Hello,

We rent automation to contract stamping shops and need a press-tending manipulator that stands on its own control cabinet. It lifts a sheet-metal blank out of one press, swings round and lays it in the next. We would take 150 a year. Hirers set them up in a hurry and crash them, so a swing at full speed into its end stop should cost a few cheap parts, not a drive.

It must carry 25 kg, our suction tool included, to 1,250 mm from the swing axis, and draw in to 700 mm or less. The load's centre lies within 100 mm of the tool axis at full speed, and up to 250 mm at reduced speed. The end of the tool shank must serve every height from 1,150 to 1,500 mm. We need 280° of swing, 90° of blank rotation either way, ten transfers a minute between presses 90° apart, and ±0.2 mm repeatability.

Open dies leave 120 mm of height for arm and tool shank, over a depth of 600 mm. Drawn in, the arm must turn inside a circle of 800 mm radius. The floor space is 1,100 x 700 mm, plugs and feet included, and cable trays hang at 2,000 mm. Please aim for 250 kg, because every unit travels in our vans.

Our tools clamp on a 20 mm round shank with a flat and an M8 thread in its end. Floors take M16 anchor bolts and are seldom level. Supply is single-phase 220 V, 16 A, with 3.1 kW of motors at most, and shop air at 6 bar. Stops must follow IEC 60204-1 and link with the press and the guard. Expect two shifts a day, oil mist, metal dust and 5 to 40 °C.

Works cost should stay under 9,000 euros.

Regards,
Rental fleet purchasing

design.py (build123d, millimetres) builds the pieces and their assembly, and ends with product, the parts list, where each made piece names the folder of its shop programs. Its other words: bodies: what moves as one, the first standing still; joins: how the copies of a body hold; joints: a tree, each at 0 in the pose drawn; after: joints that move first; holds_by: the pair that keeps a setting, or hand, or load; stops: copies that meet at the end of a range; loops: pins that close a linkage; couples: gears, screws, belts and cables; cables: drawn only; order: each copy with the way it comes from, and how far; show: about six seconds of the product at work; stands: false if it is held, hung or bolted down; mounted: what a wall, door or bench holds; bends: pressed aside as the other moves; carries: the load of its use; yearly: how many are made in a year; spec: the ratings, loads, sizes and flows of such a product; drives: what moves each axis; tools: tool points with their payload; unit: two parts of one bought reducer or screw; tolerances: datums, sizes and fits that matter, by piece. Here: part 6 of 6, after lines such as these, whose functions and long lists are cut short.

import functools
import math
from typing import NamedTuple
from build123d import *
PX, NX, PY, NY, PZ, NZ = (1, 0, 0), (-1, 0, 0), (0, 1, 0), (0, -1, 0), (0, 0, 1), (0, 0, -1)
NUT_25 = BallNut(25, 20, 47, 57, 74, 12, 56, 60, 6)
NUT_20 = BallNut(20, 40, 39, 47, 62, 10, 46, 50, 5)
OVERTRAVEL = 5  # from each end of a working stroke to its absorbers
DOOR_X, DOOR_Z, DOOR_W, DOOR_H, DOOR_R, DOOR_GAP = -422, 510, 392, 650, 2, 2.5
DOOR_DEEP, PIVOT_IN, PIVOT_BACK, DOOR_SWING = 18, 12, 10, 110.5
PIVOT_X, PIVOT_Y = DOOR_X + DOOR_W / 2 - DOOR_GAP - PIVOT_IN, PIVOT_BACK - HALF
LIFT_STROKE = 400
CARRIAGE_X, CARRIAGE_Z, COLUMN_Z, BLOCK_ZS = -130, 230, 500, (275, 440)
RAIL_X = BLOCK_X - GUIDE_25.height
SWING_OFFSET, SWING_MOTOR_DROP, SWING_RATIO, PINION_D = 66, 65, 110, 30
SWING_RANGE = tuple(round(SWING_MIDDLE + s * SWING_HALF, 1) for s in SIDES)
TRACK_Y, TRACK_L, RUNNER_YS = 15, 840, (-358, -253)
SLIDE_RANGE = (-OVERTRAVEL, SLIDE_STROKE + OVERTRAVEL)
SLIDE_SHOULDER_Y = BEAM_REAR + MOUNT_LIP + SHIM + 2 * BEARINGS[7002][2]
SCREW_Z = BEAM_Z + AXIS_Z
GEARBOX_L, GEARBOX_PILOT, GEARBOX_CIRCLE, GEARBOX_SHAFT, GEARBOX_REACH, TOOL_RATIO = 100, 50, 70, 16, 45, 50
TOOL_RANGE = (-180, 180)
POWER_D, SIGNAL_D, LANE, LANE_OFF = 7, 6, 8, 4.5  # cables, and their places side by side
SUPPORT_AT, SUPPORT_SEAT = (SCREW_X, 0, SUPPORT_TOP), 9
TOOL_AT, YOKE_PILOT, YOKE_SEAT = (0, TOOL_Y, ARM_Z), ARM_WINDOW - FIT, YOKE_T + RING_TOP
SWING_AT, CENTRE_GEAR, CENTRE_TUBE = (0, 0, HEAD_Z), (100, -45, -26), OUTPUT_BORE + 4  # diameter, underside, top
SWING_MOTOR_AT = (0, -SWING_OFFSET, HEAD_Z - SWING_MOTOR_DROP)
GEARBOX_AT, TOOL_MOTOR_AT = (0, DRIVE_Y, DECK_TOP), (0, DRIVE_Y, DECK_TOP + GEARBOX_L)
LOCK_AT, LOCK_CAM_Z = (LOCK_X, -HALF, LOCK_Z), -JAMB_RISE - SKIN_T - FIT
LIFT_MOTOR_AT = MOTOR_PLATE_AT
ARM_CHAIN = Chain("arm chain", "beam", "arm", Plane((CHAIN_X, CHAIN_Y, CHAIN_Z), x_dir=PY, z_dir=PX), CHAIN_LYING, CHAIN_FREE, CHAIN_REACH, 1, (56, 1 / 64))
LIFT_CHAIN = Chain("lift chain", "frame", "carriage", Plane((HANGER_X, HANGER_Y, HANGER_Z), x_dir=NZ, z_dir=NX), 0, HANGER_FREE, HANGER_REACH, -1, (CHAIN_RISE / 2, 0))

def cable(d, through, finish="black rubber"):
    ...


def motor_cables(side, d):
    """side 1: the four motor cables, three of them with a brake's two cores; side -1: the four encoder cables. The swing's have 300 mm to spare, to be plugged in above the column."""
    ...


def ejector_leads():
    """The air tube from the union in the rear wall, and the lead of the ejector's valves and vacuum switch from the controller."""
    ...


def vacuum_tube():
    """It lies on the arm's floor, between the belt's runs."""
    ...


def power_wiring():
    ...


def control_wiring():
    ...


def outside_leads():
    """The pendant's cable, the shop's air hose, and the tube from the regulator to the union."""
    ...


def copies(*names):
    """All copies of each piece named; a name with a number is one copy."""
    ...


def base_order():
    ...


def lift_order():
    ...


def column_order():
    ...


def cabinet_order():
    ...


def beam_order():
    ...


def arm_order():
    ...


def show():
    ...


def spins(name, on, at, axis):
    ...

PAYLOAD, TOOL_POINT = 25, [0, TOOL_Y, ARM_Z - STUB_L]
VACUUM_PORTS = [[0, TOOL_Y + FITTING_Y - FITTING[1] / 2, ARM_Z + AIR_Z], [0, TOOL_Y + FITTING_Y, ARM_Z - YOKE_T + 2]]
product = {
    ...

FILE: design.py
    "joints": [
        # Lift, swing and slide run here from stop to stop; the controller ends lift and slide 5 mm short of them, and their absorbers close 12 mm beyond.
        # It ends the swing 160 degrees to each side of the front; the swing's buffer folds over 14 degrees beyond its stop.
        {"name": "lift", "type": "slide", "on": "frame", "moves": "carriage", "at": [RAIL_X, 0, BLOCK_ZS[0]], "axis": PZ, "range": [-OVERTRAVEL, LIFT_STROKE + OVERTRAVEL]},
        {"name": "swing", "type": "hinge", "on": "carriage", "moves": "beam", "at": SWING_AT, "axis": PZ, "range": SWING_RANGE},
        {"name": "slide", "type": "slide", "on": "beam", "moves": "arm", "at": [0, RUNNER_YS[0], SCREW_Z], "axis": PY, "range": SLIDE_RANGE},
        {"name": "tool", "type": "hinge", "on": "arm", "moves": "spindle", "at": TOOL_AT, "axis": PZ, "range": TOOL_RANGE},
        spins("lift screw", "frame", SUPPORT_AT, PZ), spins("lift rotor", "frame", LIFT_MOTOR_AT, PZ), spins("swing rotor", "carriage", SWING_MOTOR_AT, PZ),
        spins("slide screw", "beam", (0, SLIDE_SHOULDER_Y, SCREW_Z), PY), spins("tool pulley", "arm", GEARBOX_AT, PZ), spins("tool rotor", "arm", TOOL_MOTOR_AT, PZ),
        {"name": "door", "type": "hinge", "on": "frame", "moves": "door", "at": [PIVOT_X, PIVOT_Y, DOOR_Z], "axis": PZ, "range": [0, DOOR_SWING], "after": {"latch": 90}},
        {"name": "latch", "type": "hinge", "on": "door", "moves": "latch", "at": LOCK_AT, "axis": NY, "range": [0, 90], "holds_by": "hand"},  # its key holds it shut
        *LIFT_CHAIN.joints(), *ARM_CHAIN.joints(),
    ],

    "stops": [
        {"joint": "lift", "at": -OVERTRAVEL, "between": ["Nut bracket-1", "Lift buffer-1"]}, {"joint": "lift", "at": LIFT_STROKE + OVERTRAVEL, "between": ["Nut bracket-1", "Lift buffer-3"]},
        *[{"joint": "swing", "at": end, "between": ["Swing dog-1", cap]} for end, cap in zip(SWING_RANGE, reversed(copies("Swing buffer cap")))],
        {"joint": "slide", "at": SLIDE_RANGE[0], "between": ["Strike pin-1", "Slide buffer-1"]}, {"joint": "slide", "at": SLIDE_RANGE[1], "between": ["Slider buffer-1", "Front block-1"]},
        {"joint": "door", "at": 0, "between": ["Door-1", "Door seal-1"]},
    ],
    "bends": [[seal, "Door-1"] for seal in copies("Door seal", "Door edge seal", "Door hinge seal")],
    "loops": [LIFT_CHAIN.loop(), ARM_CHAIN.loop()],
    "couples": [
        {"follows": "lift screw", "drive": "lift", "ratio": -360 / NUT_25.lead, "between": ["Lift screw-1", "Lift nut-1"], "unit": True},
        {"follows": "lift rotor", "drive": "lift screw", "between": ["Motor pulley-1", "Screw pulley-1"], "belt": "Lift belt-1"},
        {"follows": "swing rotor", "drive": "swing", "ratio": -SWING_RATIO, "between": ["Reducer input gear-1", "Reducer output-1"], "unit": True},
        {"follows": "slide screw", "drive": "slide", "ratio": -360 / NUT_20.lead, "between": ["Slide screw-1", "Slide nut-1"], "unit": True},
        {"follows": "tool pulley", "drive": "tool", "between": ["Drive pulley-1", "Spindle pulley-1"], "belt": "Tool belt-1"},
        {"follows": "tool rotor", "drive": "tool pulley", "ratio": TOOL_RATIO, "between": ["Gearbox input-1", "Gearbox output-1"], "unit": True},
    ],
    "drives": [
        {"joint": "lift", "by": ["Lift motor-1", "Lift motor shaft-1"], "rated": 2050, "peak": 6100, "speed": 500, "brake": True},
        {"joint": "swing", "by": ["Swing motor-1", "Swing motor shaft-1"], "rated": 210, "peak": 630, "speed": 130, "brake": True},  # the drive limits its speed to what the swing's buffer bears
        {"joint": "slide", "by": ["Slide motor-1", "Slide motor shaft-1"], "rated": 335, "peak": 1000, "speed": 2000, "brake": True},
        {"joint": "tool", "by": ["Tool motor-1", "Tool motor shaft-1"], "rated": 24, "peak": 36, "speed": 360},  # the drive limits its torque to what the belt bears
    ],
    # The speeds hold for 25 kg within 100 mm of the tool axis, with the slide at 12 m/s2; on a longer tool bar the controller slows swing and slide to the tool's torque.
    "tools": [{"on": "Spindle-1", "at": TOOL_POINT, "payload_kg": PAYLOAD}],
    "carries": [{"on": ["Spindle-1"], "newtons": round(9.81 * PAYLOAD)}],
    # Mains, 220 V 16 A: gland, isolator, breaker C16, filter, two contactors in series, and a 7 mm cable to each drive. The power supply and the drives' control supply are fed ahead of the contactors.
    # Earth: mains cable to the panel, and green wires from there to base, shell, door, front cover and lid. Carriage, beam and arm are earthed by their motors' cables.
    # 24 V, 5 A, from the power supply: controller 0.4 A, pendant 0.4 A, three brakes 1.8 A, contactors 0.4 A, safety relay 0.2 A, board 0.5 A, ejector 0.1 A, fan 0.2 A.
    # Lift motor, 6 A and 18 A peak, and swing and slide motors, 4.8 A and 14 A peak, with their brakes: their own drives, a 7 mm cable each. Each of these drives has a braking resistor.
    # Tool motor, 2.8 A and 8.4 A peak: its own drive, a 7 mm cable.
    # Encoders, 5 V 0.15 A from their drives: a 6 mm cable each. The controller commands the drives by the violet bus leads.
    # Stops: the cabinet's button, the pendant's button, and the guard and the press's stop at the fourth socket, in series on both channels of the safety relay, by the yellow leads.
    # The relay at once orders the drives' quick stop, opens the line's stop chain at the fourth socket, and tells the controller by its grey lead.
    # After 0.5 s it cuts the drives' torque, the brakes' 24 V and both contactors, by the red leads, which also bring back the mirror contacts. Only the pendant's button resets it.
    # Without mains the three spring brakes close and the drives short their motors.
    # Ejector valves and vacuum switch: controller, 6 mm lead. Press and next robot: their sockets, through the interface board.
    # Air: regulator outside the cabinet at 5 bar, union, 6 mm tube to the ejector, which keeps sucking without power; vacuum from there along the arm to the port under the yoke.
    # The cables that rise through the column are rated for 180 degrees of twist a metre; they twist 161 degrees to each side in the 1.6 m between the carriage's clamp and the cord grip.
    "cables": [*[cable(d, through) for side, d in ((1, POWER_D), (-1, SIGNAL_D)) for through in motor_cables(side, d)],
               *[cable(SIGNAL_D, through) for through in (*ejector_leads(), vacuum_tube())], *power_wiring(), *control_wiring(), *outside_leads()],
    # Pieces with two round dowels between them are bolted up bare and lined up; their pin holes are then drilled and reamed through both, and they stay a pair.
    "tolerances": {"together": [["Base plate", "Mast foot"], ["Mast plate", "Rail pad"], ["Shelf", "Column ring"], ["Column ring", "Column head"], ["Beam", "Front block"]]},
    "order": [*base_order(), *lift_order(), *column_order(), *cabinet_order(), *beam_order(), *arm_order()],
    "show": show(),
    "stands": False,
    "mounted": copies("Anchor plate"),
    "spec": {"size": [None, None, 1400], "grams": 250000, "volts": 220, "watts": 3100,
             "flows": [{"of": "air", "bar": 1, "in": VACUUM_PORTS[0], "out": VACUUM_PORTS[1], "bore": 2}]},
}
